**Hand-over after the visit: cordless pool cleaning robot**

The customer is a pool-supplies brand that sells only online. Its buyers have small private pools, no poolside power, and no wish to get wet. They want a battery robot that goes in, cleans the floor unattended and comes out by hand.

- Volume: 50,000 a year. Works cost: about €75.
- Pools: flat floors up to 40 m², up to 2.5 m deep, chlorinated water up to 35 °C, full sun.
- Cleaning: it must cope with walls by itself. It holds at least 3 litres of leaves, sand and grit, and keeps back anything over 0.3 mm.
- Ratings already in their listing: 7.4 V, 20 W, 1.5 hours a charge, IP68.
- Charging: overnight (8 hours) from the adaptor they stock, 8.4 V and 0.8 A, with a 5.5 x 2.1 mm plug.
- Size: at most 520 x 500 x 360 mm, for their standard carton. Mass: at most 5 kg dry.
- Retrieval: the owner hauls it out from the pool's edge. Count on 10 kg when it is full and wet. The water should be gone within 15 seconds.
- It must stop by itself when it is out of the water.
- Emptying and rinsing must need no tools.

Returns worry them most. Parcels get dropped, and one robot sent back eats the margin on several. Whatever sticks out or wears should be replaceable at home with a screwdriver, from a spare sent by post.

On our side: we are a plastics moulder with hand assembly. Our presses run one plastic per shot, and we have no unscrewing moulds.

## Design

## What 20 W has to do

The pack gives 7.4 V x 2.7 A = 20 W. This must lift dirt, move the robot and turn it at walls for 1.5 hours. At 2.5 m the water presses with 25 kPa on everything dry. Hauling puts 100 N through the whole robot.

## One pump for suction and travel

| Choice | Taken | Alternative, and why it loses |
|---|---|---|
| Travel | The pump's own jet, on free wheels | Driven wheels: 5 W more breaks the listed 20 W, which the pump already takes, and adds a motor and a sealed shaft to the cost |
| Turning back | The whole pump turret swivels half a turn | A valve between two nozzles needs a wall sensor and a sealed actuator |
| Pack and motor | Both in the turret | Pack in the tub: live wires cross a wet swivel |
| Pump drive | One gear stage | Direct at 6,000 rpm: the same tip speed needs a 16 mm impeller, smaller than its 26 mm inlet |
| Turret layout | Pack beside the motor | Pack upright on top of the motor: about 383 mm high, over the 360 allowed; lying flat, about 353, with hardly any slack |

Water enters under the tub, drops its dirt, rises through the filter into the turret and leaves through a rectangular nozzle.

## Lifting grit, then keeping it

I estimate 52 L/min. Through a 118 x 14 mm mouth that is 0.52 m/s, and 2 mm grit sinks at about 0.3 m/s. A silicone flap shuts the mouth when the pump stops. The filter is 250 micron polyester, ribbed on its upper side, where the suction presses it. Two screened 70 mm drains have flaps that the suction holds shut.

## Turning at a wall without electronics

The outlet is about 14 x 22 mm, so thrust is 1,000 x (0.00087 m³/s)² / 0.00031 m² = 2.4 N. The nozzle points 8° aside, and its line passes 24 mm from the swivel axis: 0.058 N m.

A paddle on the turret holds that torque against one of two hooks on the lid. Drag leans the paddle back during travel. At a wall the drag ends, a small float raises the paddle, its finger leaves the hook after 46°, and the turret swings to the other hook.

Friction decides the swivel's size. With 4 kPa of suction under a 46 mm running face, 6.6 N x 0.25 x 23 mm = 0.038 N m at most. A 50 mm neck with the same land could need 0.094 N m and stand still, so the neck is 34 mm.

To spread the tracks, the nose wheel's fork swings between a straight stop and a pin. At 12° the run back follows a radius of 327 mm / tan 12° = 1.5 m. Two more holes give 8° and 16°.

## Torque on the two driven axes

| Axis | Needs | Has |
|---|---|---|
| Impeller, 2,370 rpm | about 0.054 N m (2.6 A, estimated) | 0.024 x 43/17 x 0.92 = 0.056 N m; 0.12 at the 6 A limit. A lead of 3 % over an estimate proves little: the current has to be measured |
| Turret | 0.038 N m | 0.058 N m at 52 L/min; a choked filter cuts it, to 0.038 at 42 L/min |

A 540-size brushed motor drives the stainless shaft through a brass pinion and an acetal wheel, module 0.8. Tooth force is 0.056 N m / 17.2 mm = 3.3 N, light work for 687 and 688 bearings.

## Keeping 25 kPa out

Apart from small sealed floats, the only dry room is the turret housing. Each litre of air costs about 1.15 kg of steel to sink, so the pump ring and the roller tube flood.

- The base closes the housing on a 3.5 mm O-ring in a 2.65 mm gland, 24 % squeeze. Eighteen ribs hook behind the base's spigot, with 0.1 mm of play, so that the ring can hardly spread the joint.
- Water pushes on the base with about 0.5 kN. Three 2 mm steel plates lie on its deck and back it. They weigh nearly 0.8 kg and offset the turret's air.
- The shaft has a double-lip seal. Its seat and both bearing seats are milled in one set-up, because moulded seats would not line up well enough.
- The switch is a magnet outside the wall and a reed switch inside. Two potted screws sense water and stop the motor in air.
- The motor's 5 W of heat goes through an aluminium strap to the plates and the wet deck.

Two 0.23 kg bars in the tub keep the wheels on the floor.

## Hauling out a full tub

The cord, with its float, ties to an eye on the turret. The load runs from the housing through four screws into the base, through four more into the pump plate, and by the lugs on its neck into a twist-on locking plate, then the lid, then two latches. The eye sits 76 mm off the axis, so one lug may take most of it. Each latch's tooth bears outboard of its hinge, so the load draws it shut.

## Materials and processes at 50,000 a year

| Pieces | Material | Process, and what it asks |
|---|---|---|
| Tub, lid, shelves, housing, base, pump plate, paddle | ASA, for sun and chlorine | Injection moulding: walls near 2.5 mm, draft, slides for side openings |
| Wheels, roller arms, filter frame | PP | Injection moulding; the frame is moulded onto its mesh |
| Glide ring, locking plate, latches, fork, gear wheel | Acetal, for sliding and springing | Injection moulding |
| Impeller; motor bracket | PP-GF30; PC-ABS | Injection moulding |
| Stopper of the charging port | TPE | Its own mould, as we run one plastic per shot |
| Flaps; roller sleeve | Silicone | Die cut; pressed round a mandrel |
| Pump shaft | 316 steel | Turned, milled, ground |
| Pinion | Brass | Turned, hobbed |
| Heat strap; turret plates | Aluminium; galvanised steel | Stamped |
| Tub bars and roller rod; roller tube | 316 steel; PVC | Sawn from stock; bars drilled, rod knurled |

Without unscrewing moulds, the screwed plastic pieces take thread-forming screws in plain pilot holes.

## Wires, assembly and service

Four sets of leads run from pack, motor, socket and probes to one board. No two plugs are alike, and no wire leaves the turret.

The shaft, its bearings and the plates go into the base first, then the seal from below. The bracket follows with motor and board, then the pack. The leads are plugged in, the housing is closed and leak-tested, and the impeller, pump plate and paddle follow. The turret drops into the lid, and the locking plate is twisted on from below.

For cleaning, the owner opens two latches and lifts off the lid; the filter lies loose in the seam. The locking plate also comes off by hand, so a complete turret can be exchanged by post.

## Check against the brief

| Target | Verdict |
|---|---|
| 520 x 500 x 360 mm | Met: 463 x 442 x 325, without the loose float |
| 5 kg dry | Estimated 4.0; to be weighed |
| Dropped parcels | Not shown: the packing has yet to be designed, so that it keeps the heavy turret's load off the neck, and drop-tested |
| 3 litres | Met: the tub within 130 mm of its centre alone holds about 3.4 |
| 0.3 mm | Met for what enters by the mouth: 250 micron mesh. The lid has no air vents of its own: at 4 kPa of suction, eight of 2.5 mm would take in 4 L/min past the mesh, and a wet mesh this fine over them can trap the air under the lid. That air leaves on the clean side, by two notches in the swivel's collar and two 6 mm holes in the neck, then through the pump and the nozzle; when the robot drains, air must come in the same way, so whether it passes fast enough, then and on sinking, has to be tested |
| 7.4 V, 20 W | Voltage met by the pack. Power not shown: 7.4 V x 2.6 A = 19 W rests on the estimated current; above 2.7 A the impeller must be trimmed |
| 1.5 h | To be tested: 5.0 Ah / 2.7 A = 1.85 h at the motor's rated current. The pack has 2.5 Ah cells, as 2.0 Ah cells of the same size would give only 1.48 h |
| IP68, 2.5 m, 35 °C | To be tested |
| Chlorine, full sun | Open for acetal, which both attack, though latches and locking plate carry the haul: it and the PP need UV-stabilised grades, and ageing tests in pool water |
| 40 m² | To be tested: at an estimated 0.2 m/s the mouth sweeps 127 m² in 1.5 h |
| Walls; stop in air | To be tested, the walls also with a choked filter; if the turret sticks, the nozzle must point further aside |
| Charge in 8 h | To be tested: 5.0 Ah / 0.8 A = 6.3 h, plus the taper. The socket is made for their 5.5 x 2.1 mm plug |
| 10 kg haul | To be tested for a steady pull. If the eye tears, the robot drops at the owner's feet, so it has 4 mm of plastic outside the cord's hole: at 500 N, five times the load, 500 / (2 x 4 x 8) = 8 MPa of shear. With 1.3 mm it would be 24 MPa, about all that ASA bears. Missed for a jerk on the cord: its force has to be worked out, and the eye, the lugs and the neck behind them sized for it |
| Drained in 15 s | To be tested; estimate 7 s |
| No tools for emptying and rinsing | Met: both latches open by hand, and the filter lifts out |
| Screwdriver repairs | Missed for the roller, rear wheels and latches, which hang on pressed pins, and for the tub's two end tabs, which are moulded in one with it; met for paddle, hooks, shelves, nose and side wheels. Rear axles and hinge pins must be held by screws instead, so that the roller comes off whole with its arms; the tabs must become screwed-on pieces, at the cost of a mould. The screws' seats have to be worked out: the wall outside each rear wheel is under 4 mm thick, a screwdriver reaches both hinges only from the nose end, though the latches are one piece turned round, and bosses inside the tub's upright end walls would catch in the mould |
| €75 | Not costed; every piece and the hand assembly must be priced before release. The single motor, the plain plastic bearings and the stock PVC tube serve it |

Still open: once age has taken 19 % of the pack's 5.0 Ah, a charge no longer lasts 1.5 hours; the customer has yet to say for how many charges it must, and the pack may have to grow. The mouth's lip rides 6 mm above the floor, so thicker debris stays behind; if curled leaves do, the lip must rise. The swivel and wheels run wet and unsealed, and grit will wear them; how fast, a run in sand must show. Coverage rests on chance and the steering setting, so the 40 m² test decides.

I have yet to draw the screwed axles, hinges and tabs, and an eye, lugs and a neck sized for a jerk; the model below is without them. All of it holds up the release.

design.py (build123d, millimetres) builds the pieces and their assembly, and ends with product, the parts list, where each made piece names the folder of its shop programs. Its other words: bodies: what moves as one, the first standing still; joins: how the copies of a body hold; joints: a tree, each at 0 in the pose drawn; after: joints that move first; holds_by: the pair that keeps a setting, or hand, or load; lifted: off the floor for this move; stops: copies that meet at the end of a range; couples: gears, screws, belts and cables; followers: pushed along until they touch; rolls: how it runs on the floor; cables: drawn only; order: each copy with the way it comes from, and how far; show: about six seconds of the product at work; comes_out: pulls right out; along: threaded on before the wire is fixed; beside: lies by the product; limbs: a latch, tab or flap that bends as part of its piece; yearly: how many are made in a year; spec: the ratings, loads, sizes and flows of such a product; turn: leaves its place by turning; drives: what moves each axis. Part 1 of 3:

FILE: design.py
"""Cordless pool floor cleaner: a debris tub on free wheels, pushed by the jet of a swivelling pump turret."""

import math
from functools import cache

from build123d import *

# The turret's axis is z, the roller end is -y. A corner of an outline is (x, y, radius).

WALL = 2.5
DRAFT = 1  # degrees
LEAD_IN = 0.5
AXLE_GRIP = 0.04  # interference of the knurled steel pins in plastic: 0.7 % of strain in ASA, 1.3 % in acetal
SCREW_D, PILOT, CLEAR, BOSS = 2.9, 2.3, 3.2, 6.4  # thread-forming screw, its pilot and clearance holes, its boss

# Both shells
SEAM, SEAM_GAP = 86, 1  # the filter's flange lies in the gap
TUB_RIM, LID_RIM = SEAM - SEAM_GAP / 2, SEAM + SEAM_GAP / 2
PLAN = [(92, -172, 40), (221, -69, 14), (220, 44, 14), (136, 131, 900), (64, 230, 22)]
LATCH_Y, LATCH_W = -10, 68
CHANNEL_X, CHANNEL_W = 213.5, LATCH_W + 1.6

# Upper shell
LID_LEVELS = [
    (LID_RIM, PLAN),
    (128, [(88, -166, 40), (215, -65, 13), (207, 49, 13), (132, 127, 900), (60, 224, 20)]),
    (170, [(76, -152, 40), (196, -57, 12), (176, 60, 12), (119, 116, 900), (51, 209, 18)]),
]
FACET = [(99, [(241, 23, 0), (137, 132, 900), (50, 251, 0), (260, 260, 0)]), (155, [(235, 63, 0), (97, 76, 95), (33, 250, 0), (260, 260, 0)])]  # hollow flank toward the nose
CROWN, CROWN_RX, CROWN_RY, CREASE_R, LIP_R = 167, 630, 535, 3, 2
COLLAR_TOP, COLLAR_FOOT, COLLAR_D = 163, 153, 50
DISH = [(0, -49, 6), (95, -73, 6), (95, 54, 6), (0, 25, 6)]  # hand recess, on its sloping floor
DISH_AT, DISH_SLOPE = (140, 0, 146), 13
WELL = [(170, -38, 7), (195, -41, 2), (195, 21, 2), (170, 13, 7)]  # finger well, at its floor
WELL_FLOOR, RIDGE_TOP = 104, 122
CATCH_Z = 96  # the ledge that the latch's tooth bears on, outboard of its hinge
LID_CHANNEL = [(CHANNEL_X + 0.4, 70), (CHANNEL_X - 0.3, CATCH_Z, 1.6), (207.5, CATCH_Z), (207, 104), (202.5, RIDGE_TOP), (190.5, RIDGE_TOP), (189, 150), (240, 150), (240, 70)]
GRIP_W = 90
GRIP = [(-174, 88, 0), (-168, 112, 26), (-126, 123, 8), (-124.5, 175, 0), (-200, 175, 0), (-200, 88, 0)]  # hollow under the front shelf
VENT_W, VENT_TOP, VENT_D, VENT_Z = 6, 160, 6, 158.5  # the lid's air leaves behind the filter: by notches in the collar, then by holes in the turret's neck
HOOK_X, HOOK_SEAT, HOOK_FOOT, HOOK_TOP = 118.5, 153, (13, 16), 178
HOOK_BOSS_END = HOOK_SEAT - 6

# Fin shelves, each drawn at +y; the front one is turned round.
# They overhang the shell, so they are screwed on and their blends end in a seam
SHELF_ROOT, SHELF_ROOT_Z, SHELF_TIP = 120, 149, 222
SHELVES = {"front": dict(rise=9, root_w=62, turn=180, screws=(50.3, 146)), "nose": dict(rise=12, root_w=53, turn=0, screws=(40, 150))}
SHELF_W, FLARE_TOP = 46, 146
SHELF_FLARES = {  # the skirt spreads into the shell: height, half width at the root, and the corner at its waist
    "front": [(141, 90, (48, 169, 56)), (135, 118, (48.2, 170.5, 30)), (128, 129, (48.4, 171, 22)), (100, 131, (49, 171.5, 22))],
    "nose": [(142, 55, (49, 168, 120)), (138, 60, (52.5, 168, 120)), (134, 69, (59, 168, 120)), (124, 80, (69, 168, 120))],
}
SHELF_CUTS = {
    "front": [(240, 144, 0), (212, 141, 30), (176, 126, 30), (172, 105, 0), (100, 105, 0), (100, 60, 0), (240, 60, 0)],
    "nose": [(240, 158.5, 0), (181, 151, 9), (179, 105, 0), (100, 105, 0), (100, 60, 0), (240, 60, 0)],
}
SHELF_BOSS_END = 140
FIN = [(123, 147, 0), (140, 166, 30), (144, 211, 5), (190, 213, 27), (218, 155, 0)]
FIN_PITCH, FIN_T = 42, 3.3
GUSSET_X, GUSSET = 23, [(211, 122), (186, 152), (150, 147), (150, 143.5), (180, 134.5)]

# Lower shell
TUB_LEVELS = [
    (8, [(90, -168, 40), (203, -78, 14), (178, 79, 12), (131, 127, 900), (59, 223, 20)]),
    (47, [(91, -170.5, 40), (217, -71, 14), (207, 55, 13), (134.5, 129.5, 900), (62.5, 227.5, 21)]),
    (TUB_RIM, PLAN),
]
KEEL_Y, KEEL_RISE = 22, 5.5  # from here the floor rises toward the nose
BELLY, BELLY_R, BELLY_RISE = 14, 168, 19  # floor height, radius of its flat, degrees beyond it
TUB_CHANNEL = [(CHANNEL_X + 0.3, 100), (CHANNEL_X - 0.5, 70), (202.5, 42), (192, 16), (240, 16), (240, 100)]
SCOOP_LIP = 2.4
SCOOPS = [
    [(5, [(125.7, -190, 5), (222, -112, 10), (168, -57, 22), (125.7, -92, 5)]), (48, [(126.6, -186, 5), (202, -120, 8), (180, -96, 10), (126.6, -139, 5)])],
    [(12, [(168, 26, 25), (222, 70, 10), (105, 212, 10), (42, 154, 25)]), (56, [(186, 57, 12), (208, 76, 8), (114, 196, 8), (89, 175, 12)])],
    [(20, [(68, 146, 8), (128, 180, 8), (80, 246, 8), (38, 228, 8)]), (49, [(99, 165, 6), (120, 180, 6), (76, 242, 6), (54, 227, 6)])],
]
ARCH = [(0, 86.3, -152), (46, 85.6, -154), (56, 81, -157), (60, 73, -162)]  # height, half width, back wall
AXLE_Y, REAR_WHEEL_D, REAR_WHEEL_W, REAR_X, AXLE_D, AXLE_L = -127, 44, 13, 106, 6, 45
AXLE_Z, AXLE_END, CAP_RIM = REAR_WHEEL_D / 2, 85, 1.6
POCKET_W, POCKET_TOP = 32, 51
LUG = [(-168.5, POCKET_TOP, 0), (-154, 9, 20), (-116, 9, 14), (-96, 15.5, 0), (-96, POCKET_TOP, 0)]
FENDER = [  # its flank runs out into the tub's side
    (5, [(84, -168.5, 0), (127, -167, 3), (127.2, -143.7, 6), (150, -121, 0), (84, -50, 0)]),
    (POCKET_TOP, [(84, -168.5, 0), (127.6, -167, 3), (127.7, -143.7, 6), (150, -121.5, 0), (84, -50, 0)]),
    (65, [(84, -169, 0), (126.5, -152, 8), (128.6, -142.3, 7), (150, -122.5, 0), (84, -50, 0)]),
    (82, [(84, -169, 0), (127, -142.8, 9), (133, -133, 10), (150, -120, 0), (84, -50, 0)]),
]
FENDER_CORE = [(z, [(99, y0, 0), (x, y, 3), (x, -137, 0), (99, -137, 0)]) for z, x, y, y0 in ((5, 124, -163, -165), (52, 123.5, -162.3, -164.4), (62, 123.4, -153, -161.4), (71, 123.2, -146, -158.5))]
TAB_W, TAB_Z, TAB_H = 60, 83.5, 14
TABS = [(-1, 170, 189), (1, 228, 241)]  # side, root, tip
TAB_HOLES = [(-17.5, 17), (0, 11), (17.5, 17)]
HINGE_X, HINGE_Z, HINGE_D, HINGE_L, HINGE_LUG_Y, EAR_R, KNUCKLE_R, KNUCKLE_T = 209, 39, 3, 45, 16, 3.4, 6.2, 3.6
LATCH_OPEN, EAR_STOP = 70, -119  # wide open, the knuckle's hood meets a step of the ear at this angle
MOUTH_Y, MOUTH, MOUTH_LIP, MOUTH_TOP = 0, (118, 14), 6, 36  # the water rises in it at 0.5 m/s, and 2 mm grit sinks at 0.3
FLAP_T, FLAP_SQUEEZE, FLAP_SCREWS = 1, 0.15, [(x, MOUTH_Y - 12) for x in (-50, 0, 50)]
FLAP, FLAP_Y, FLAP_HOLE, SPRUE_Y = (MOUTH[0] + 12, 30, 4), MOUTH_Y - 3.5, 6, -34
DRAINS, DRAIN_D, DRAIN_FLAP_D, DRAIN_FLAP_T = [(40, -100), (-40, -100)], 70, 78, 1  # they empty the tub in 7 s

# Nose wheel, its steering, and the two side wheels
NOSE_WHEEL_D, NOSE_WHEEL_W, NOSE_Y, NOSE_AXLE_D, NOSE_AXLE_L = 60, 14, 200, 4, 22  # so that the seam lies level
NOSE_WELL_W, NOSE_WELL_BACK, NOSE_WELL_TOP = 39, 150, 66
STEER_Y, STEER_POST, STEER_L, TAIL_W, TAIL_L = 186, 6.4, 9, 9, 34.5
STEER_SETTINGS, STEER_SET = {8: 33, 12: 27, 16: 20.5}, 12  # angle of the curved run: how far along the fork's tail the pin stands for it
PIN_BORE, PIN_DEPTH, PIN_COLLAR, PIN_RING_Z = 5.5, 8, 7, 4  # an O-ring, 20 % squeezed, keeps the pin in
SIDE_X, SIDE_Y, SIDE_Z, SIDE_WHEEL_D, SIDE_WHEEL_W, SIDE_AXLE_D, SIDE_AXLE_L = 163, 54, 27, 32, 6, 3, 12
SIDE_POCKET_TOP, SIDE_SCREW = 47, 23

# Filter
FRAME_H, FRAME_INSET, FRAME_LIP, MESH_T, MESH_GRIP = 6, 3.3, 5.2, 0.3, 1.2
FRAME_RIBS_X, FRAME_RIBS_Y, FRAME_RIB_H = (-150, -90, -30, 30, 90, 150), (-110, -50, 10, 70, 130, 180), 12
FRAME_HUB, FRAME_HUB_D, MESH_INSET = (FRAME_RIBS_X[3], FRAME_RIBS_Y[2]), 4.4, FRAME_INSET + WALL - MESH_GRIP
FILTER_POSTS = [(FRAME_RIBS_X[i], FRAME_RIBS_Y[k]) for i in (1, 4) for k in (1, 3)]  # with them a mesh choked to 2 kPa bows 2 mm
DRAIN_MESH = (12 - 4 * MESH_GRIP, DRAIN_D + 2 + 3 * MESH_GRIP)  # inside and outside

# Roller
ROLLER_Y, ROLLER_D, ROLLER_L, SLEEVE_D, TUBE_D, TUBE_WALL = -190, 57, 160, 40, 36, 2
ROLLER_Z, ROLLER_FINS, ROLLER_TWIST, ROD_D, ROD_L, ROD_KNURL = ROLLER_D / 2, 8, 67.5, 6, 226, 6
SLEEVE_BORE = TUBE_D - 0.8
ARM_W, ARM_GAP, ARM_WEB_Y, ARM_BARREL = 31, 15, -171, 28
ARM_TAIL, ARM_DROP = 13, 20  # the tail meets a rib when the roller hangs so many degrees
ARM = [(AXLE_Y + ARM_TAIL + 10, 11, 10), (AXLE_Y + ARM_TAIL + 10, AXLE_Z + 10, 10), (-120, AXLE_Z + 10, 20), (-160, 48.5, 8), (-208, 49.5, 15), (-208, 6, 14), (-143, 11, 30)]

# Turret: the two layers of the pump ring
RING_TOP, RING_SEAM, RING_FOOT = 193, 180, 165
RING = [(21, -86, 7), (80, -38, 78), (80, 38, 78), (23, 87, 7)]
RING_TAPER = 1.2
PLATE_LEVELS = [(RING_FOOT, [(19, -81, 7), (64, -33, 62), (64, 35, 62), (22, 85, 7)]), (171, [(20, -83.5, 7), (73, -36, 71), (73, 37, 71), (22.3, 85.4, 7)]), (RING_SEAM, [(20.4, -84.8, 7), (78.8, -37.5, 77), (78.8, 37.5, 77), (22.5, 85.8, 7)])]
DECK, FLOOR = RING_TOP - WALL, RING_FOOT + 2.8
NOZZLE, FLOOD_PORT = (-19, -5), (-3, 17)
VOLUTE = [  # its nozzle points 8 degrees aside, so that the jet turns the turret with 0.06 N m
    (NOZZLE[1] + 1.8, 100, 0), (NOZZLE[0] + 1.8, 100, 0), (NOZZLE[0] - 4.5, 55, 25), (-39, 16, 40), (-39, -33, 33), (29, -33, 28), (25, 23.5, 23), (-19, 23.5, 2.6), (NOZZLE[1] - 5, 51, 30),
]
PUMP_SCREWS = [(x, y) for x in (-48, 48) for y in (-51, 51)]
BILGE_HOLES = [(x, y) for x in (-60, 60) for y in (-37, 37)]
BASE_SCREWS = [(x, y) for x in (-60, 60) for y in (-22, 22)]
NOTCHES, VENT_NOTCHES = [(72, -35), (72, 35), (13, -86), (7, 87)], [(67, -41), (67, 41)]
SEAL_RING = [(x, y, max(r, 16)) for x, y, r in RING]  # the O-ring bends round three times its cord at least
SKIRT_WALL, CORD, GLAND, GLAND_Z = 2.5, 3.5, 2.65, (196.8, 201.05)  # radial O-ring gland, 24 % squeeze
SKIRT_MOUTH, NOTCH_H, GLAND_LEAD, SKIRT_PLAY = 1.35, 1.5, 22, 0.15  # the mouth is wider than the O-ring, and its lead-in begins above the notches
SPIGOT_WALL = 1.75  # at its top
TIE_T, TIE_DEPTH, TIE_PITCH, TIE_PLAY, TIE_ROOT_R, TIE_TOP = 1.5, 4.5, 13, 0.1, 1.2, 270  # ribs that reach behind the spigot
SCREW_SEAL_Z = 196
NECK_D, NECK_END, EYE_D, LUG_ANGLE, LUG_OUT, LOCK_Z, LOCK_T, LOCK_TURN = 34, 145.6, 26, 14, 3.2, 149.6, 3, 43  # on so slim a neck the jet turns the turret against 4 kPa of suction
TONGUE_AT, TONGUE_W, TONGUE_T, TONGUE_ROOT, DETENT_H = 20.5, 3.6, 1.6, 30, 0.9  # the twist lock's four springs; it undoes with less than 1 N m

# Turret: housing, cap and switch
SKIRT_TOP = 203
TOWER = [
    (SKIRT_TOP, [(20.9, -85.8, 7), (79.8, -37.9, 77), (79.8, 37.9, 77), (22.9, 86.8, 7)]),
    (209, [(22.5, -84.6, 7), (67, -34, 68), (69, 36, 64), (22.5, 85, 6)]),
    (217, [(22.5, -83.4, 6), (54, -31, 70), (58.5, 35, 44), (22, 82.6, 5)]),
    (230, [(21, -81.4, 5), (44.6, -28.1, 86), (50.1, 35.1, 26.5), (21.4, 78.9, 4.6)]),
    (248, [(19.1, -78.2, 5), (41.7, -27.4, 92), (46.8, 33.8, 22.5), (21, 74.2, 5)]),
    (318, [(13.5, -66, 5), (27, -25, 120), (34.5, 37, 9), (19, 56.5, 5)]),
]
LEDGE = [(-100, 190, 0), (100, 190, 0), (100, 301, 0), (50, 301, 0), (48, 312, 2), (-2, 312, 130), (-100, 267, 0)]
HEAD_FOOT, HEAD = 274, [(11.5, -65, 4), (24, -24, 100), (27.5, 34, 10), (21, 53.5, 4)]
HEAD_TOP = [(-80, 260, 0), (70, 260, 0), (70, 320, 0), (-13, 320, 130), (-80, 297.5, 0)]
DENT_AT, DENT_LEAN, DENT_YAW = (32.6, 0, 290), 15, 3.5
DENT = [(-45, -12, 2), (0, -24, 60), (70, -24, 3), (70, 14, 3), (2, 14, 60)]
EYE_Y, EYE_Z, SLOT_Y, SLOT_Z = -75.6, (272, 280), -62.8, 300
REAR_CHANNEL, REAR_CHANNEL_AT, REAR_CHANNEL_LEAN = (22, 70), (0, 79.5, 206), 9.5  # its back wall; the middle of its floor's inner edge
SHOULDER_DIMPLE, DIMPLE_R = (59, 0, 217), 2.5
KNOB_Y, KNOB_D, KNOB_FLOOR, KNOB_H, KNOB_POST, KNOB_TURN = 38, 32, 313, 6.8, 6, 90
LEVER_AT, LEVER_H, MAGNET_R, MAGNET, MAGNET_CAP = 45, 5, 10, (6, 3), (7.6, 1.2)
KNOB_STOP, KNOB_SPRING, KNOB_SPRING_T, KNOB_WINDOW, KNOB_DETENT = (260, 280), (150, 210), 1.4, -11.4, 206
CAP_H, CAP = 5, [(13.5, -38, 5), (21.5, -14, 90), (24.5, 44, 7), (13, 44, 2), (10, 41.5, 2)]
CAP_SCREWS = [(16, 16, 320), (-16, 16, 320), (9, -24, 316), (-9, -24, 316)]  # x, y, height of the deck there
PORT_Y, PORT_D, PORT_FLOOR, PORT_FLOOR_T, PORT_BEAD = -49, 14, 298, 3.5, 0.35
SOCKET_D, SOCKET_FLAT, SOCKET_L, FACE_GLAND = 8, 3.6, 13, 1.15  # an M8 x 1 barrel; depth of the seat of a 1.5 O-ring
PLUG, PLUG_T = [(9.5, -62, 4), (15, -38.6, 2)], 3.6
PLUG_TAB_W, PLUG_TAB = 10, [(-56, 306.5), (-62, 304.6), (-69, 308.5, 1), (-69, 312, 1.5), (-63, 312, 4), (-56, 309)]
STRAP_W, STRAP_T, STRAP = 6, 1.5, [(-41, 310.7), (-22, 317.1), (-6, 319.4)]  # ties the plug to the cap; it slides out 12, until its head meets two bosses
PROBE_X, PROBE_Y, PROBE_SEAT, PROBE_TOP, LAMP_Y, LAMP_D, REAR_LEDGE = 12, 55, 297.5, 307, 56, 4, 301
LEDGE_RIB_X, LEDGE_RIB = 5.5, [(51, 300.5), (60.3, 300.5), (60.3, 301.5), (52.5, 311), (51, 311)]

# Weights: the plates offset the air in the turret, the bars leave 6 N on the wheels under water
WEIGHT_T, WEIGHT_LAYERS, WEIGHT_INSET, WEIGHT_PLAY = 2, 3, 7.5, 0.3
WEIGHT_TOP = RING_TOP + WEIGHT_LAYERS * WEIGHT_T
WEIGHT_BAR, BAR_X, BAR_Y, BAR_PITCH, BAR_HOLE = (30, 100, 10), 95, -35, 70, 7
BAR_SCREWS = [(side * BAR_X, BAR_Y + end * BAR_PITCH / 2) for side in (1, -1) for end in (1, -1)]

# Pump drive
MODULE, PINION_TEETH, WHEEL_TEETH, BACKLASH = 0.8, 17, 43, 0.12
MOTOR_Y = -MODULE * (PINION_TEETH + WHEEL_TEETH) / 2
MOTOR_D, MOTOR_L, MOTOR_CAP, MOTOR_TABS, MOTOR_SHAFT, MOTOR_SHAFT_L, MOTOR_BOSS, MOTOR_BOSS_H, MOTOR_HOLES = 35.8, 50, 7, 6, 3.175, 13, 13, 4.5, 12.5  # 540 can
MOTOR_TAB_X = 11.8
SHAFT_D, SHAFT_END, SHAFT_FLAT, SHAFT_COLLAR, JOURNAL_FIT = 6, 174.5, 2.4, 9.5, 0.008  # the journals are ground to m5
NOSE_D, NOSE_FLAT, NOSE_SCREW, NOSE_CONE = 5, 2, 2.5, 20  # the impeller's end passes through the seal without touching its lip
SEAL_Z, SEAL_OD, SEAL_W, SEAL_SEAT = 186, 16, 7, (15.9, 7.3)
LOW_BEARING_Z, LOW_BEARING, TOP_BEARING_Z, TOP_BEARING = 195, (7, 14, 5), 204.5, (8, 16, 5)  # 687 and 688
BEARING_GRIP, BEARING_BOSS_TOP = 0.04, TOP_BEARING_Z + TOP_BEARING[2]  # the seats of both, and of the seal, are milled in one set-up after moulding
GEAR_Z, GEAR_W, PINION_W, PINION_BORE = BEARING_BOSS_TOP + 1, 6, 8, 3.15
BRACKET_Z, MOTOR_PAD = 218, 0.8  # the motor's screws enter 2.7 of the 3 that it allows
BRACKET_TOP = BRACKET_Z + WALL
HEAT_T, HEAT_W, HEAT_ENDS, HEAT_DROP_Y = 2, 36, (-72, -7), -50  # a strap leads the motor's 5 W to the weights and the wet deck: the can stays under 60 C
GAP_PAD, GAP_PAD_T, GAP_PAD_SQUEEZE = (34, 18, 2), 1.5, 0.3
MOTOR_Z, HEAT_FOOT = BRACKET_TOP + HEAT_T, WEIGHT_TOP + GAP_PAD_T - GAP_PAD_SQUEEZE
POSTS = [(-25, -34), (25, -34), (-28, 20), (28, 20)]
IMPELLER_D, IMPELLER_TOP, VANE_END, VANES = 40, 185.3, 169, 6  # about 52 L/min and 2.4 N of thrust at 2400 rpm and 2.6 A
VANE_R, VANE_CENTRE, VANE_T, VANE_ARC = 14.8, 8, 2.3, (-133, -73)  # they leave the rim at 24 degrees
PACK_W, PACK_H, PACK_Y, PAD, PAD_T, PAD_SQUEEZE = 37.5, 68, 16, (26, 26, 4), 6, 1.8  # four 18650 cells
BOARD_Y, BOARD_Z, BOARD_W, BOARD_H, BOARD_T = 44, 218, 36, 90, 1.6
BOARD_HOLES = [(x, z) for x in (-13.5, 13.5) for z in (8, 54)]
SOCKETS = {"battery": (-7, 19), "motor": (9, 19), "charger": (-9, 44), "probes": (9, 44)}
PLUGS = {"battery": (3, 3.96, (11.8, 10.5, 16.5)), "motor": (2, 3.96, (7.9, 10.5, 16.5)), "charger": (2, 2, (5.9, 4.5, 8)), "probes": (2, 2.5, (7.4, 5.8, 9.8))}  # JST VH, PH and XH: poles, pitch, mated size

# Paddle, drawn with its blade along +y
LEAN, PADDLE_SWING = 39, 56
BLADE_L, BLADE_SAG, BLADE_T = 146, 5, (5, 3.4, 2)  # thickness at root, middle and tip
BLADE = [(-124.5, 6.5, 1), (-113, 6.5, 0), (-113, 7.5, 0), (-87.5, 7.5, 0), (-87.5, 11.2, 0), (-82.5, 14.5, 3), (-77, 46, 6), (-52, 57, 9), (-45, 145, 10), (-120, 145, 46)]
BARREL_IN, BARREL_OUT, BARREL_D, BARREL_COLLAR, PIVOT_D, PIVOT_NOSE = -87, -116.5, 17, 21, 11.4, 5.4
KEY_ANGLE, KEY_L = 40, 6
PIVOT_BOSS_X, PIVOT_FLANGE = -83.5, (-69, 3, 16)  # flange: outer face, thickness, width
FINGER = [(3.7, -6.7), (6.5, -6.7), (6.5, 7.4), (3.7, 5)]  # it leaves the hook after 46 degrees
BARREL_BOSS_X, BARREL_BOSS_D = -104, 11
FLOAT_AT, FLOAT_D, FLOAT_Z = (-79, 121), 34, -5
FLOAT_WALL, FLOAT_FILL = 2.8, 1.7  # they leave 1.4 N mm of lift, so that the paddle stays down while the robot gathers way
WELD_RIDGE = 0.4  # height of the lid's 90 degree energy director, which melts into the float's wall

# Retrieval float, which lies by the robot until its cord is tied on
HANDLE_AT, HANDLE_R, HANDLE_BAR, HANDLE_T, BULB_D, REEL_D, REEL_H = (176, 182), 72, 15, 11, 40, 58, 18
BALL_AT, BALL_D = (205, 96), 36

UP = (Align.CENTER, Align.CENTER, Align.MIN)
DOWN = (Align.CENTER, Align.CENTER, Align.MAX)
SIDE = Plane.YZ  # sketches in (y, z), drawn along x
FRONT = Plane.XZ  # sketches in (x, z), drawn along -y


def sin(degrees):
    return math.sin(math.radians(degrees))


def cos(degrees):
    return math.cos(math.radians(degrees))


def tan(degrees):
    return math.tan(math.radians(degrees))


def polar(r, degrees):
    return r * cos(degrees), r * sin(degrees)


def whole(half):
    """An outline from its right half."""
    return [*half, *((-c[0], *c[1:]) for c in reversed(half))]


def pair(shape):
    return [shape, shape.mirror(Plane.YZ)]


def oblong(w, h, r=0, x=0, y=0):
    return [(x + a * w / 2, y + b * h / 2, r) for a, b in ((1, -1), (1, 1), (-1, 1), (-1, -1))]


def inward(corners):
    """The inward normal of the side that follows each corner."""
    points = [Vector(c[0], c[1]) for c in corners]
    sides = list(zip(points, points[1:] + points[:1]))
    hand = math.copysign(1, sum(a.cross(b).Z for a, b in sides))
    return [Vector(a.Y - b.Y, b.X - a.X).normalized() * hand for a, b in sides]


def set_in(corners, inset):
    """The corners of an outline that is set in by one size, or by one for each corner."""
    insets, normals, moved = inset if isinstance(inset, list) else [inset] * len(corners), inward(corners), []
    for i, (x, y, *r) in enumerate(corners):
        a, b = normals[i - 1], normals[i]
        shift = (a + b) * (insets[i] / (1 + a.dot(b)))
        convex = math.copysign(1, (Vector(*corners[i - 1][:2]) - Vector(x, y)).dot(b))
        moved.append((x + shift.X, y + shift.Y, max(r[0] - convex * insets[i], 0.4) if any(r) else 0))
    return moved


def outline(corners, inset=0):
    """A closed wire of lines and corner arcs."""
    corners = set_in(corners, inset)
    points, turns = [Vector(x, y) for x, y, _ in corners], []
    for i, (p, (_, _, r)) in enumerate(zip(points, corners)):
        back, on = (points[i - 1] - p).normalized(), (points[(i + 1) % len(points)] - p).normalized()
        half = math.radians(back.get_angle(on)) / 2
        turns.append([p + back * (r / math.tan(half)), p + (back + on).normalized() * (r / math.sin(half) - r), p + on * (r / math.tan(half))] if r else [p])
    edges = []
    for turn, following in zip(turns, turns[1:] + turns[:1]):
        if len(turn) == 3:
            edges.append(Edge.make_three_point_arc(*turn))
        edges.append(Edge.make_line(turn[-1], following[0]))
    return Wire(edges)


def sketch(corners, at=0, plane=Plane.XY, inset=0):
    """The outline as a face that looks along the plane's normal."""
    face = Face(outline(corners, inset))
    return plane.offset(at) * (face if face.normal_at().Z > 0 else -face)


def section(points):
    """A half section in (radius, z), to revolve about z."""
    return sketch(points, plane=FRONT)


def drafted(corners, start, end, draft=DRAFT, plane=Plane.XY, inset=0):
    """A prism that has the outline at start and narrows toward end."""
    return Solid.make_loft([plane.offset(at) * outline(corners, inset + abs(at - start) * tan(draft)) for at in (start, end)], ruled=True)


def slab(corners, start, end, plane, inset=0):
    return Solid.extrude(sketch(corners, start, plane, inset), plane.z_dir * (end - start))


def peg(d, start, end, draft=DRAFT, plane=Plane.XY):
    """A round boss or core pin that has the diameter at start and narrows toward end."""
    base = Plane(plane.offset(start).origin, x_dir=plane.x_dir, z_dir=plane.z_dir * math.copysign(1, end - start))
    if not draft:
        return Solid.make_cylinder(d / 2, abs(end - start), base)
    return Solid.make_cone(d / 2, d / 2 - abs(end - start) * tan(draft), abs(end - start), base)


def lead_in(d, mouth, way):
    """The chamfer at the mouth of a bore that runs up (way 1) or down (way -1)."""
    return peg(d + 2 * LEAD_IN, mouth, mouth + way * (LEAD_IN + 0.5), 45)


def level_wires(levels, inset, ruled):
    """The outlines of (z, corners) levels; the inset is measured square to the leaning walls."""
    wires = []
    for k, (z, corners) in enumerate(levels):
        normals, insets = inward(corners), []
        for i, c in enumerate(corners):
            leans = [max(abs(Vector(other[i][0] - c[0], other[i][1] - c[1]).dot(n)) for n in (normals[i - 1], normals[i])) / abs(height - z) for height, other in levels[max(k - 1, 0):k + 2] if height != z]
            insets.append(inset * min(math.hypot(1, max(leans) if ruled else sum(leans) / len(leans)), 2.2))
        wires.append(Plane.XY.offset(z) * outline(corners, insets))
    return wires


def lofted(levels, inset=0, ruled=True):
    return Solid.make_loft(level_wires(levels, inset, ruled), ruled)


def blended(solid, way, radius):
    """The solid with the edges of its farthest face rounded."""
    return solid.fillet(radius, solid.faces().sort_by(Axis((0, 0, 0), way))[-1].edges())


def hollow(levels, grow, blend=0):
    """A recess that is open downward, grown by a wall."""
    recess = lofted([*levels[:-1], (levels[-1][0] + grow, levels[-1][1])], -grow)
    return blended(recess, (0, 0, 1), blend + grow / 2) if blend else recess


def scooped(body, recess, lip):
    """The body less a recess, whose lip is rounded."""
    rest = body - recess
    return rest.fillet(lip, new_edges(body, recess, combined=rest)) if lip else rest


def pocket(corners, roof, grow):
    return drafted(corners, roof + grow, -5, -0.7, inset=-grow)


def sector(r0, r1, start, end):
    """A face between two radii and two angles."""
    arcs = [Edge.make_three_point_arc(*(polar(r, a) for a in angles)) for r, angles in ((r1, (start, (start + end) / 2, end)), (r0, (end, (start + end) / 2, start)))]
    return Face(Wire([arcs[0], Edge.make_line(polar(r1, end), polar(r0, end)), arcs[1], Edge.make_line(polar(r0, start), polar(r1, start))]))


def wedge(r0, r1, first, last, start, end, plane=Plane.XY):
    """A sector that has its sizes at start and narrows toward end."""
    less = abs(end - start) * tan(DRAFT)
    turn = math.degrees(2 * less / (r0 + r1))
    return Solid.make_loft([plane.offset(at) * sector(r0 + k * less, r1 - k * less, first + k * turn, last - k * turn).outer_wire() for k, at in enumerate((start, end))], ruled=True)


# ---------------------------------------------------------------- upper shell


@cache
def crown(inset=0):
    """All that lies under the upper shell's domed top."""
    reach = 260
    sag = reach**2 / (2 * CROWN_RY)
    ribs = []
    for x in (-reach, 0, reach):
        top = CROWN - inset - x**2 / (2 * CROWN_RX)
        ends = [(x, -reach, top - sag), (x, reach, top - sag)]
        ribs.append(Wire([Edge.make_bezier(ends[0], (x, 0, top + sag), ends[1]), *Wire.make_polygon([ends[1], (x, reach, 0), (x, -reach, 0), ends[0]], close=False).edges()]))
    return Solid.make_loft(ribs)


def shelf_plane(name):
    return Plane((0, SHELF_ROOT, SHELF_ROOT_Z), x_dir=(1, 0, 0), z_dir=(0, -SHELVES[name]["rise"], SHELF_TIP - SHELF_ROOT))


def shelf_plan(name):
    return whole([(SHELVES[name]["root_w"], SHELF_ROOT, 3), (SHELF_W + 1.5, 168, 120), (SHELF_W, SHELF_TIP, 6)])


def shelf_seat(name, grow):
    """The upper shell's seat for a shelf, and the ramp that leads the jet onto it."""
    plane, width = shelf_plane(name), 2 * SHELVES[name]["root_w"]
    seat = drafted(shelf_plan(name), 135, 175, -2, inset=-0.2 - grow).split(plane.offset(-WALL - grow), Keep.TOP)
    ramp = Plane((0, SHELF_ROOT, SHELF_ROOT_Z), x_dir=(1, 0, 0), z_dir=(0, sin(16), cos(16)))
    way = drafted(oblong(width - 9, 60, 3, y=-26), -grow, 14, -35, ramp, -grow * 0.5)
    return [s.rotate(Axis.Z, SHELVES[name]["turn"]) for s in (seat, way)]


def shelf_screws(name):
    x, y = SHELVES[name]["screws"]
    return [Pos(x, y), Pos(-x, y)]


def shelf_spots():
    return [Rot(0, 0, shelf["turn"]) * spot for name, shelf in SHELVES.items() for spot in shelf_screws(name)]


def hook_spots():
    return [Rot(0, 0, turn) * Pos(HOOK_X, -2, 0) for turn in (0, 180)]


@cache
def lid_hull(inset=0):
    """The upper shell's plain body: leaning sides under the dome."""
    with BuildPart() as hull:
        add(lofted([(z, whole(half)) for z, half in LID_LEVELS], inset, ruled=False))
        add(crown(inset), mode=Mode.INTERSECT)
        add(pair(lofted([(z - inset / 2, corners) for z, corners in FACET], -0.8 * inset)), mode=Mode.SUBTRACT)
        if not inset:
            fillet(max(hull.faces(), key=lambda f: f.center().Z).edges(), CREASE_R)
    return hull.part


@cache
def lid_body(inset=0):
    """The upper shell as a solid; with an inset, the room inside it."""
    dish = Plane(DISH_AT, x_dir=(cos(DISH_SLOPE), 0, -sin(DISH_SLOPE)), z_dir=(sin(DISH_SLOPE), 0, cos(DISH_SLOPE)))
    hand = blended(drafted(DISH, -inset, 16, -28, dish, -inset * 0.6), -dish.z_dir, 5 + inset)
    well = blended(drafted(WELL, WELL_FLOOR - inset, 150, -5, inset=-inset), (0, 0, -1), 1.6 + inset)
    grip = slab(GRIP, -60, 60, SIDE, -inset) & drafted(oblong(GRIP_W, 120, 0, y=-160), 170, 70, inset=-inset)
    channel = slab(LID_CHANNEL, -60, 60, FRONT, -inset) & drafted(oblong(80, CHANNEL_W, 0, 215), RIDGE_TOP + 30, 60, 0.7, inset=-inset - 0.8)
    hull = lid_hull(inset).solid() - pair(hand)
    for recess in (*pair(well), grip):
        hull = scooped(hull, recess, 0 if inset else LIP_R)
    with BuildPart() as body:
        add(hull)
        add(pair(Pos(0, LATCH_Y) * channel), mode=Mode.SUBTRACT)
        for recess in (*shelf_seat("front", inset), *shelf_seat("nose", inset)):
            add(recess, mode=Mode.SUBTRACT)
        with Locations(*shelf_spots()):
            add(peg(BOSS + 0.4 + 2 * inset, SHELF_BOSS_END - inset, 160, -DRAFT), mode=Mode.SUBTRACT)
        with Locations(*hook_spots()):
            add(drafted(oblong(*HOOK_FOOT, 1), HOOK_SEAT - inset, 165, -DRAFT, inset=-0.15 - inset), mode=Mode.SUBTRACT)
            add(peg(BOSS + 0.4 + 2 * inset, HOOK_BOSS_END - inset, 160, -DRAFT), mode=Mode.SUBTRACT)
        split(bisect_by=Plane.XY.offset(COLLAR_TOP - inset), keep=Keep.BOTTOM)
    return body.part


def filter_posts():
    """Crossed ribs that hang from the upper shell and back the filter against the suction."""
    wide, thick, end = 14, 2.4, SEAM + FRAME_RIB_H + 0.5
    post = drafted(oblong(wide, thick), CROWN, end, 0.6) + drafted(oblong(thick, wide), CROWN, end, 0.6)
    return [Pos(*spot) * post for spot in FILTER_POSTS]


def swivel_vent():
    """Cuts two notches, open downward, through the swivel collar and its glide ring."""
    return drafted(oblong(COLLAR_D + 10, VENT_W), COLLAR_FOOT - 1, VENT_TOP)


def make_upper_shell():
    with BuildPart() as shell:
        add(lid_body())
        add(lid_body(WALL) - filter_posts(), mode=Mode.SUBTRACT)
        add(peg(COLLAR_D + 2 * WALL + 0.4, COLLAR_TOP - 1, COLLAR_FOOT))  # swivel collar
        add(peg(COLLAR_D, COLLAR_FOOT, COLLAR_TOP + 1, -DRAFT), mode=Mode.SUBTRACT)
        with Locations((0, COLLAR_D / 2 + 5, COLLAR_TOP)):
            Cylinder(1.6, 8, mode=Mode.SUBTRACT)  # keys the glide ring
        for x in (-GUSSET_X, GUSSET_X):
            add(slab(GUSSET, x - 3, x + 3, SIDE) & drafted(oblong(2.6, 120, 0, x, 180), 118, 160, 0.7))
        add(swivel_vent(), mode=Mode.SUBTRACT)
        with Locations(*shelf_spots(), *hook_spots()):
            add(peg(CLEAR, 130, 150, 0), mode=Mode.SUBTRACT)
    return shell.part


def shelf_hood(name, inset=0, under=0):
    """A shelf as a solid: upright under its deck, then flaring."""
    levels = [(z, set_in(shelf_plan(name), (z - 165) * tan(DRAFT))) for z in (165, FLARE_TOP)]
    levels += [(z, whole([(root, SHELF_ROOT - 0.5, 3), waist, (waist[0] - 1.5, SHELF_TIP + (165 - z) * tan(DRAFT), 6)])) for z, root, waist in SHELF_FLARES[name]]
    wires = level_wires(levels, inset, ruled=False)
    hood = Solid.make_loft(wires[:2], ruled=True) + Solid.make_loft(wires[1:-1]) + Solid.make_loft(wires[-2:], ruled=True)
    return hood.split(shelf_plane(name).offset(-under), Keep.BOTTOM)


def shelf_ground(name):
    """The part of the upper shell that a shelf's skirt stands on."""
    return lid_hull().rotate(Axis.Z, SHELVES[name]["turn"]).split(shelf_plane(name).offset(-WALL - 0.1), Keep.BOTTOM)


def make_shelf(name):
    with BuildPart() as shelf:
        add(shelf_hood(name))
        fillet([e for e in shelf.faces().sort_by(Axis.Z)[-1].edges() if e.center().Y > SHELF_ROOT + 4], 1.5)
        add(shelf_hood(name, WALL, WALL), mode=Mode.SUBTRACT)
        add(Pos(0, 0, 0.1) * shelf_ground(name), mode=Mode.SUBTRACT)
        add(slab(SHELF_CUTS[name], -170, 170, SIDE), mode=Mode.SUBTRACT)
        fin = slab(FIN, -5, 5, SIDE) & drafted(oblong(FIN_T, 200, 0, y=170), SHELF_ROOT_Z - 3, 220, 0.6)
        with Locations((-FIN_PITCH, 0), (0, 0), (FIN_PITCH, 0)):
            add(fin.split(shelf_plane(name).offset(-1), Keep.TOP))
        under = SHELF_ROOT_Z - WALL + SHELVES[name]["rise"] * (SHELVES[name]["screws"][1] - SHELF_ROOT) / (SHELF_TIP - SHELF_ROOT)
        with Locations(*shelf_screws(name)):
            add(peg(BOSS, under + 1, SHELF_BOSS_END))
            add(peg(PILOT + 0.1, SHELF_BOSS_END, under, 0.6), mode=Mode.SUBTRACT)
    return shelf.part


def make_front_shelf():
    return make_shelf("front")


def make_nose_shelf():
    return make_shelf("nose")


HOOK = [(-5, 0), (4.5, 0), (9.5, 8, 8), (9.5, HOOK_TOP - HOOK_SEAT - 2, 1), (0, HOOK_TOP - HOOK_SEAT - 2, 1), (0, 9, 8)]


def make_hook():
    """The stop that the paddle's finger rests on. Origin: the middle of its foot's underside."""
    with BuildPart() as hook:
        for end in (HOOK_FOOT[1] / 2, -HOOK_FOOT[1] / 2):
            extrude(sketch(oblong(HOOK_FOOT[0], 2.6, y=1.3), plane=FRONT), end, taper=0.7)
        with Locations((0, 0, 2)):
            add(slab(HOOK, -1.5, 1.5, FRONT))
            add(slab(HOOK, 1.5, 3, FRONT).split(Plane.XY.offset(14), Keep.BOTTOM))
            rib = slab([(-7, 0), (7, 0), (1, 12), (-3, 12)], -8, 12, SIDE)
            add(rib & (drafted([(-1.5, 0), (1, 0), (6, 12), (3.8, 12)], 0, 8, plane=FRONT) + drafted([(-1.5, 0), (1, 0), (6, 12), (3.8, 12)], 0, -8, plane=FRONT)))
        add(peg(BOSS, 0.5, HOOK_BOSS_END - HOOK_SEAT))
        add(peg(PILOT, HOOK_BOSS_END - HOOK_SEAT, 1.6, 0), mode=Mode.SUBTRACT)
    return hook.part


# ---------------------------------------------------------------- lower shell


@cache
def tub_hull(inset=0):
    """The tub's plain body: its sides over a shallow cone."""
    rim = 270
    with BuildPart() as hull:
        add(lofted([(z, whole(half)) for z, half in TUB_LEVELS], inset, ruled=False))
        split(bisect_by=Plane((0, KEEL_Y, BELLY), z_dir=(0, -sin(KEEL_RISE), cos(KEEL_RISE))).offset(inset), keep=Keep.TOP)
        belly = [(0, BELLY + inset), (BELLY_R - inset * tan(BELLY_RISE / 2), BELLY + inset, 40 - inset), (rim, BELLY + inset / cos(BELLY_RISE) + (rim - BELLY_R) * tan(BELLY_RISE)), (rim, 100), (0, 100)]
        revolve(section(belly).rotate(Axis.Z, 90), Axis.Z, mode=Mode.INTERSECT)
    return hull.part


def wheel_pockets(grow):
    return pair(pocket(oblong(POCKET_W, 110, 2, REAR_X, AXLE_Y + AXLE_Z + 4 - 55), POCKET_TOP, grow))


def arch(grow):
    return hollow([(z, [(w, -230, 0), (w, back, 5), (-w, back, 5), (-w, -230, 0)]) for z, w, back in ARCH], grow)


def fender():
    """Covers a rear wheel; the lug under it carries the axle's outer end."""
    with BuildPart() as part:
        add(lofted(FENDER[:2]) & slab(LUG, REAR_X, 160, SIDE))
        add(lofted(FENDER[1:], ruled=False))
        add(lofted(FENDER_CORE), mode=Mode.SUBTRACT)
    return part.part


@cache
def tub_body(inset=0):
    """The tub as a solid, less its wells and scoops; with an inset, the room inside it."""
    rear, side, nose = (hollow(scoop, inset, 2.5) for scoop in SCOOPS)
    hull = tub_hull(inset).solid()
    for recess in (*pair(rear), *pair(side + nose)):
        hull = scooped(hull, recess, 0 if inset else SCOOP_LIP)
    with BuildPart() as body:
        add(hull)
        if not inset:
            add(pair(fender() - rear))
            add(drafted(oblong(*MOUTH, 4, y=MOUTH_Y), BELLY + 1, MOUTH_LIP, inset=-WALL - 0.4))  # lip of the suction mouth
        channel = slab(TUB_CHANNEL, -60, 60, FRONT, -inset) & drafted(oblong(80, CHANNEL_W, 0, 215), TUB_RIM + 10, 10, -0.7, inset=-inset)
        add(pair(Pos(0, LATCH_Y) * channel), mode=Mode.SUBTRACT)
        add(arch(inset), mode=Mode.SUBTRACT)
        add(wheel_pockets(inset), mode=Mode.SUBTRACT)
        add(pocket(oblong(NOSE_WELL_W, 100, 5, y=NOSE_WELL_BACK + 50), NOSE_WELL_TOP, inset), mode=Mode.SUBTRACT)
        add(pair(pocket(oblong(SIDE_AXLE_L + 1, 48, 2, SIDE_X, SIDE_Y - 5), SIDE_POCKET_TOP, inset)), mode=Mode.SUBTRACT)
        add(pocket(oblong(*MOUTH, 4, y=MOUTH_Y), MOUTH_TOP - inset, inset), mode=Mode.SUBTRACT)  # suction mouth, open at its top
    return body.part


def tab_plan(side, root, tip):
    return oblong(TAB_W, tip - root + 6, 3, y=side * (root + tip - 6) / 2)


def steer_holes():
    """For each setting, the place where the pin's collar stops the fork's tail."""
    beside = (TAIL_W + PIN_COLLAR) / 2
    return {angle: (arm * sin(angle) + beside * cos(angle), STEER_Y - arm * cos(angle) + beside * sin(angle)) for angle, arm in STEER_SETTINGS.items()}


def about_hinge(r, degrees):
    """A point in (x, z), seen from a latch's hinge."""
    x, z = polar(r, degrees)
    return HINGE_X + x, HINGE_Z + z


def make_lower_shell():
    with BuildPart() as shell:
        add(tub_body())
        for side, root, tip in TABS:
            add(drafted(tab_plan(side, root, tip), TAB_Z, TAB_Z - TAB_H))
            for x, w in TAB_HOLES:
                add(drafted(oblong(w, tip - root - 6.5, 1, x, side * (root + tip - 0.5) / 2), TAB_Z + 0.1, TAB_Z - TAB_H - 1, -0.7), mode=Mode.SUBTRACT)
        step = about_hinge(KNUCKLE_R + 0.2, EAR_STOP)
        ear = [(197.5, step[1]), step, about_hinge(EAR_R / -sin(EAR_STOP), EAR_STOP), (HINGE_X + EAR_R, HINGE_Z - EAR_R, EAR_R - 0.1), (CHANNEL_X - 0.6, 72), (211, 72), (200, 45)]
        for y in (LATCH_Y - HINGE_LUG_Y, LATCH_Y + HINGE_LUG_Y):
            add(pair(slab(ear, -y - 3, -y + 3, FRONT) & drafted(oblong(60, KNUCKLE_T, 0, HINGE_X, y), 73, 30, 0.6)))
        add(tub_body(WALL), mode=Mode.SUBTRACT)

        # Seats of the axles and hinge pins
        add(pair(drafted(oblong(7.6, 11, 2, AXLE_END + 1.2, AXLE_Y), BELLY + 1, AXLE_Z + 5.5) - wheel_pockets(0.5)[0]))
        add(pair(Pos(0, AXLE_Y, AXLE_Z) * peg(AXLE_D - AXLE_GRIP, AXLE_END, 135, 0, SIDE)), mode=Mode.SUBTRACT)
        add(pair(Pos(HINGE_X, LATCH_Y, HINGE_Z) * peg(HINGE_D + 0.2, -25, 25, 0, FRONT)), mode=Mode.SUBTRACT)

        # Ribs that stop the roller arms
        for x in (REAR_X - 11.5, REAR_X + 11.5):
            add(pair(drafted(oblong(2.2, 18, 0, x, AXLE_Y + 18.2), POCKET_TOP + 1, AXLE_Z + ARM_TAIL * sin(ARM_DROP) + 9.85, 0.7)))

        # Steering bearing, three holes for the pin, and the stop for the straight run
        with Locations((0, STEER_Y)):
            add(peg(STEER_POST + 4.6, NOSE_WELL_TOP + 1, NOSE_WELL_TOP + STEER_L - 0.2))
            add(peg(STEER_POST + 0.3, NOSE_WELL_TOP, NOSE_WELL_TOP + STEER_L, 0.6), mode=Mode.SUBTRACT)
        with Locations(*steer_holes().values()):
            add(peg(PIN_BORE + 4.4, NOSE_WELL_TOP + 1, NOSE_WELL_TOP + PIN_DEPTH + 2))
        with Locations(*steer_holes().values()):
            add(peg(PIN_BORE + 0.08, NOSE_WELL_TOP, NOSE_WELL_TOP + PIN_DEPTH, 0.6), mode=Mode.SUBTRACT)
        add(Pos(-TAIL_W / 2 - 2, STEER_Y - STEER_SETTINGS[STEER_SET]) * peg(4, NOSE_WELL_TOP + 1, NOSE_WELL_TOP - 3, 0.7))

        # Bosses of the side wheels' holders
        with Locations((SIDE_X, SIDE_Y - SIDE_SCREW), (-SIDE_X, SIDE_Y - SIDE_SCREW)):
            add(peg(BOSS, SIDE_POCKET_TOP + 1, SIDE_POCKET_TOP + 10))
            add(peg(PILOT, SIDE_POCKET_TOP - 1, SIDE_POCKET_TOP + 8, 0), mode=Mode.SUBTRACT)

        # Bosses of the mouth's flap, cored from below
        with Locations(*FLAP_SCREWS):
            add(peg(BOSS + 0.4, MOUTH_TOP, BELLY + 1, -DRAFT))
            add(peg(3.2, BELLY - 1, MOUTH_TOP - 9), mode=Mode.SUBTRACT)
            add(peg(5.6, MOUTH_TOP - 1, MOUTH_TOP + FLAP_T - FLAP_SQUEEZE, 0))
            add(peg(PILOT, MOUTH_TOP + 2, MOUTH_TOP - 6.5, 0), mode=Mode.SUBTRACT)

        # Bosses of the weight bars
        with Locations(*BAR_SCREWS):
            add(peg(BOSS, BELLY + 1, BELLY + WALL + WEIGHT_BAR[2] - 0.3))
            add(peg(PILOT, BELLY + WALL, BELLY + WALL + WEIGHT_BAR[2], 0), mode=Mode.SUBTRACT)

        add(Pos(0, SPRUE_Y) * peg(4.6, BELLY + 1, MOUTH_LIP))  # skid, where the melt enters

        # Drain grilles
        with Locations(*DRAINS):
            add([Solid.extrude(Pos(0, 0, BELLY - 1) * sector(9, DRAIN_D / 2, a + 6, a + 54), (0, 0, WALL + 2)) for a in range(0, 360, 60)], mode=Mode.SUBTRACT)
            add(peg(5.6, BELLY + 1, BELLY - DRAIN_FLAP_T + 0.15, 0))
            add(peg(CLEAR, BELLY - 2, BELLY + 4, 0), mode=Mode.SUBTRACT)
    return shell.part


LATCH_FOOT, LIP_Z = HINGE_Z + 2.5, RIDGE_TOP + 0.3
LATCH = [(211.5, LATCH_FOOT + 0.1), (221, 70, 6), (221, 101, 6), (207.6, 124.55, 3), (191.5, 124.35, 1), (191.5, LIP_Z + 0.1), (206.2, LIP_Z - 0.06), (218.5, 100.5, 3.5), (218.5, 70.4, 3.5), (HINGE_X, LATCH_FOOT)]
LATCH_RIB = [(HINGE_X, LATCH_FOOT), (220, 70), (220, CATCH_Z + 2), (214.2, CATCH_Z + 2), (214.2, 70), (206.5, 48), (206.5, LATCH_FOOT + 0.1)]
# The tooth carries the tub, and the load draws it in; the barb only keeps the latch from swinging out
TOOTH = [(208.5, CATCH_Z + 0.7), (209.8, CATCH_Z + 0.02), (220, CATCH_Z - 0.1), (220, CATCH_Z + 2.5), (208.5, CATCH_Z + 2.3)]
BARB_W, BARB = 18, [(191.5, LIP_Z + 0.3), (194.4, RIDGE_TOP - 1.5), (195, RIDGE_TOP - 1.5), (197.1, LIP_Z + 0.3)]
LATCH_PANEL, LATCH_WINDOW = (54, 25), (13, 11)


def latch_sides(inset=0):
    return drafted(oblong(LATCH_W + 0.4, 300), 180, 225, 0.7, SIDE, inset)


def ear_slot():
    """The room for the tub's ear, under the hood of a knuckle."""
    r, edge = EAR_R + 0.6, EAR_STOP + LATCH_OPEN
    room = [(200, 30), about_hinge(12, edge), about_hinge(r, edge), about_hinge(r / cos(edge / 2), edge / 2) + (r - 0.1,), (HINGE_X + r + 0.3, 62), (200, 62)]
    return slab(room, -5, 5, FRONT) & drafted(oblong(KNUCKLE_T, 300), 218, 198, -0.7, SIDE)

def knuckle():
    """A round bump about the hinge pin."""
    low, back, out = HINGE_Z - KNUCKLE_R, HINGE_X - KNUCKLE_R, HINGE_X + KNUCKLE_R
    side = [(back, low, KNUCKLE_R - 0.1), (out, low, KNUCKLE_R - 0.1), (out, 54), (213, 54), (back, HINGE_Z + 3.5, 6)]
    with BuildPart() as bump:
        for end in (back - 1, out + 1):
            add(drafted(oblong(3 * KNUCKLE_T + 0.6, 300), HINGE_X, end, 0.7, SIDE))
        add(slab(side, -10, 10, FRONT), mode=Mode.INTERSECT)
        fillet([e for e in bump.edges() if abs(e.center().Y) > KNUCKLE_T and e.center().X > HINGE_X + 3], 1.5)
    return bump.part


def make_latch():
    """Drawn at +x, about y = 0."""
    with BuildPart() as latch:
        add([slab(LATCH, -40, 40, FRONT), slab(TOOTH, -40, 40, FRONT)])
        add(slab(LATCH_RIB, -40, 40, FRONT) - latch_sides(WALL))
        add(latch_sides(), mode=Mode.INTERSECT)
        add(slab(BARB, -BARB_W / 2, BARB_W / 2, FRONT))
        add(drafted(oblong(*LATCH_PANEL, 3, y=SEAM), 220, 215.8, 10, SIDE, -1.5))
        add(drafted(oblong(*LATCH_PANEL, 3, y=SEAM), 221.1, 218, 25, SIDE), mode=Mode.SUBTRACT)
        with BuildSketch(SIDE.offset(214)):
            with Locations((-12, SEAM + 2), (12, SEAM + 2)):
                RectangleRounded(*LATCH_WINDOW, 1)
        extrude(amount=5, mode=Mode.SUBTRACT)
        with Locations((0, -HINGE_LUG_Y), (0, HINGE_LUG_Y)):
            add(knuckle())
            add(ear_slot(), mode=Mode.SUBTRACT)
        add(Pos(HINGE_X, 0, HINGE_Z) * peg(HINGE_D - AXLE_GRIP, -25, 25, 0, FRONT), mode=Mode.SUBTRACT)
    return latch.part


# ---------------------------------------------------------------- filter, flaps and wheels


def frame_plan():
    """The seam's outline, cut back to the latches' channels."""
    return whole([PLAN[0], (CHANNEL_X - 0.6, -75.7, 14), (CHANNEL_X - 0.6, 51.3, 14), *PLAN[3:]])


def make_filter_mesh():
    """Its underside lies on z = 0, in the seam."""
    with BuildPart() as mesh:
        with BuildSketch():
            add(sketch(frame_plan(), inset=MESH_INSET))
            with Locations(FRAME_HUB):
                Circle(FRAME_HUB_D / 2, mode=Mode.SUBTRACT)
        extrude(amount=MESH_T)
    return mesh.part


def filter_frame_body():
    """Its flange lies in the seam and its wall locates both shells; the suction presses the mesh against its ribs."""
    inside = FRAME_INSET + WALL
    with BuildPart() as frame:
        extrude(sketch(whole(PLAN), -SEAM_GAP / 2, inset=0.4), SEAM_GAP)
        with Locations((CHANNEL_X + 10, LATCH_Y), (-CHANNEL_X - 10, LATCH_Y)):
            Box(21, CHANNEL_W + 1, 4, mode=Mode.SUBTRACT)
        for way in (1, -1):
            add(drafted(frame_plan(), 0, way * FRAME_H, 3, inset=FRAME_INSET))
        for start, way in ((MESH_T + 1, 1), (-1, -1)):
            add(drafted(frame_plan(), start, way * (FRAME_H + 1), -DRAFT, inset=inside), mode=Mode.SUBTRACT)
        add(slab(frame_plan(), -2, 2, Plane.XY, inside + FRAME_LIP), mode=Mode.SUBTRACT)  # leaves a lip that grips the mesh
        room = slab(frame_plan(), 0, FRAME_H - 0.5, Plane.XY, FRAME_INSET + 1) + drafted(frame_plan(), FRAME_H - 0.5, FRAME_RIB_H, 78, inset=FRAME_INSET + 1)
        ribs = [oblong(2.2, 500, 0, x) for x in FRAME_RIBS_X] + [oblong(500, 2.2, 0, y=y) for y in FRAME_RIBS_Y]
        add([drafted(rib, 0, FRAME_RIB_H + 1, 0.7) & room for rib in ribs])
        add([Pos(*FRAME_HUB) * peg(FRAME_HUB_D, 0, end, 2) for end in (FRAME_H, -FRAME_H)])  # where the melt enters
    return frame.part


def make_filter_frame():
    with BuildPart() as frame:
        add(filter_frame_body())
        add(make_filter_mesh(), mode=Mode.SUBTRACT)
    return frame.part


def make_mouth_flap():
    """Lifts with the suction and falls shut when the pump stops."""
    with BuildPart() as flap:
        with BuildSketch():
            RectangleRounded(*FLAP)
            with Locations(*((x, y - FLAP_Y) for x, y in FLAP_SCREWS)):
                Circle(FLAP_HOLE / 2, mode=Mode.SUBTRACT)
        extrude(amount=FLAP_T)
    return flap.part


def make_flap_keeper():
    with BuildPart() as keeper:
        with BuildSketch():
            RectangleRounded(MOUTH[0] + 4, 10, 2)
            with Locations(*((x, 0) for x, _ in FLAP_SCREWS)):
                Circle(CLEAR / 2, mode=Mode.SUBTRACT)
        extrude(amount=WALL)
    return keeper.part


def make_drain_mesh():
    with BuildPart() as mesh:
        with BuildSketch(Plane.XY.offset(1.5)):
            Circle(DRAIN_MESH[1] / 2)
            Circle(DRAIN_MESH[0] / 2, mode=Mode.SUBTRACT)
        extrude(amount=MESH_T)
    return mesh.part


def drain_screen_body():
    """Keeps the dirt in while the tub empties."""
    r = DRAIN_D / 2 + 1
    with BuildPart() as screen:
        revolve(section([(r, 0), (r + 3, 0), (r + 3, 3), (r, 3)]), Axis.Z)
        revolve(section([(PILOT / 2, 0), (6, 0), (6, 3), (BOSS / 2, 3), (BOSS / 2 - 0.15, 11.6), (0, 11.6), (0, 9.6), (PILOT / 2, 9.6)]), Axis.Z)
        with PolarLocations((r + 6) / 2, 6):
            Box(r - 4, 3, 1.5, align=UP)
    return screen.part


def make_drain_screen():
    with BuildPart() as screen:
        add(drain_screen_body())
        add(make_drain_mesh(), mode=Mode.SUBTRACT)
    return screen.part


def make_drain_flap():
    """Held shut by the suction."""
    with BuildPart() as flap:
        with BuildSketch():
            Circle(DRAIN_FLAP_D / 2)
            Circle(FLAP_HOLE / 2, mode=Mode.SUBTRACT)
        extrude(amount=DRAIN_FLAP_T)
    return flap.part


def make_weight_bar():
    with BuildPart() as bar:
        with BuildSketch():
            Rectangle(*WEIGHT_BAR[:2])
            with GridLocations(0, BAR_PITCH, 1, 2):
                Circle(BAR_HOLE / 2, mode=Mode.SUBTRACT)
        extrude(amount=WEIGHT_BAR[2])
    return bar.part


def make_wheel(d, w, axle):
    """A crowned rim on a web, loose on its pin; the axis is z."""
    r, bore, hub = d / 2, axle / 2 + 0.15, axle / 2 + 2.3
    half = [(bore + 0.1, w / 2 + 0.3), (hub - 0.15, w / 2 + 0.3), (hub, 1.1, 0.6), (r - 2.7, 1.1, 0.6), (r - 2.6, w / 2), (r - 0.6, w / 2, 1)]
    with BuildPart() as wheel:
        revolve(section([*half, (r, 0), *((c[0], -c[1], *c[2:]) for c in reversed(half)), (bore, 0)]), Axis.Z)
    return wheel.part


def make_nose_wheel():
    return make_wheel(NOSE_WHEEL_D, NOSE_WHEEL_W, NOSE_AXLE_D)


def make_rear_wheel():
    """Runs inside a roller arm."""
    return make_wheel(REAR_WHEEL_D, REAR_WHEEL_W, AXLE_D)


def make_side_wheel():
    """Stands clear of the floor and catches the tub when it tips."""
    return make_wheel(SIDE_WHEEL_D, SIDE_WHEEL_W, SIDE_AXLE_D)


def fork(cheek, width, gap, top):
    """Two cheeks under a bridge, drafted toward their tips."""
    return slab(cheek, -20, 20, SIDE) & drafted(oblong(width, 300), top, top - 60, 0.6) - drafted(oblong(gap, 300), top - 2.8, top - 60, -0.6)


def make_steering_fork():
    """The jet's side force swings it to the straight stop on one run, and to the pin on the run back. Origin: on its axis, under the well's roof."""
    y, z = NOSE_Y - STEER_Y, NOSE_WHEEL_D / 2 - NOSE_WELL_TOP
    with BuildPart() as part:
        add(fork([(-8, 0), (y - 7, z - 6, 6), (y + 7, z - 6, 6), (y + 11, 0)], NOSE_AXLE_L, NOSE_WHEEL_W + 1.2, 0))
        extrude(sketch(oblong(TAIL_W, TAIL_L - 4, 1, y=-TAIL_L / 2 - 2), -2.8), 2.8)
        add(peg(STEER_POST, 0, STEER_L, 0.6))
        add(peg(PILOT, STEER_L, -1.2, 0), mode=Mode.SUBTRACT)
        add(Pos(0, y, z) * peg(NOSE_AXLE_D - AXLE_GRIP, -15, 15, 0, SIDE), mode=Mode.SUBTRACT)
    return part.part


def make_steering_pin():
    """Stands in one of three holes and limits the fork's swing. Origin: the top of its collar."""
    shank, groove, collar, tip = PIN_BORE / 2 - 0.2, PIN_BORE / 2 - 1.2, PIN_COLLAR / 2, PIN_DEPTH - 0.5
    with BuildPart() as pin:
        revolve(section([(0, tip), (shank - LEAD_IN, tip), (shank, tip - LEAD_IN), (shank, PIN_RING_Z + 1), (groove, PIN_RING_Z + 1), (groove, PIN_RING_Z - 1), (shank, PIN_RING_Z - 1),
                         (shank, 0), (collar, 0), (collar, -3), (0, -3)]), Axis.Z)
        add(slab([(-2.5, -2), (2.5, -2), (2.5, -8), (collar, -18, 2), (-collar, -18, 2), (-2.5, -8)], -1.5, 1.5, SIDE))  # grip
    return pin.part
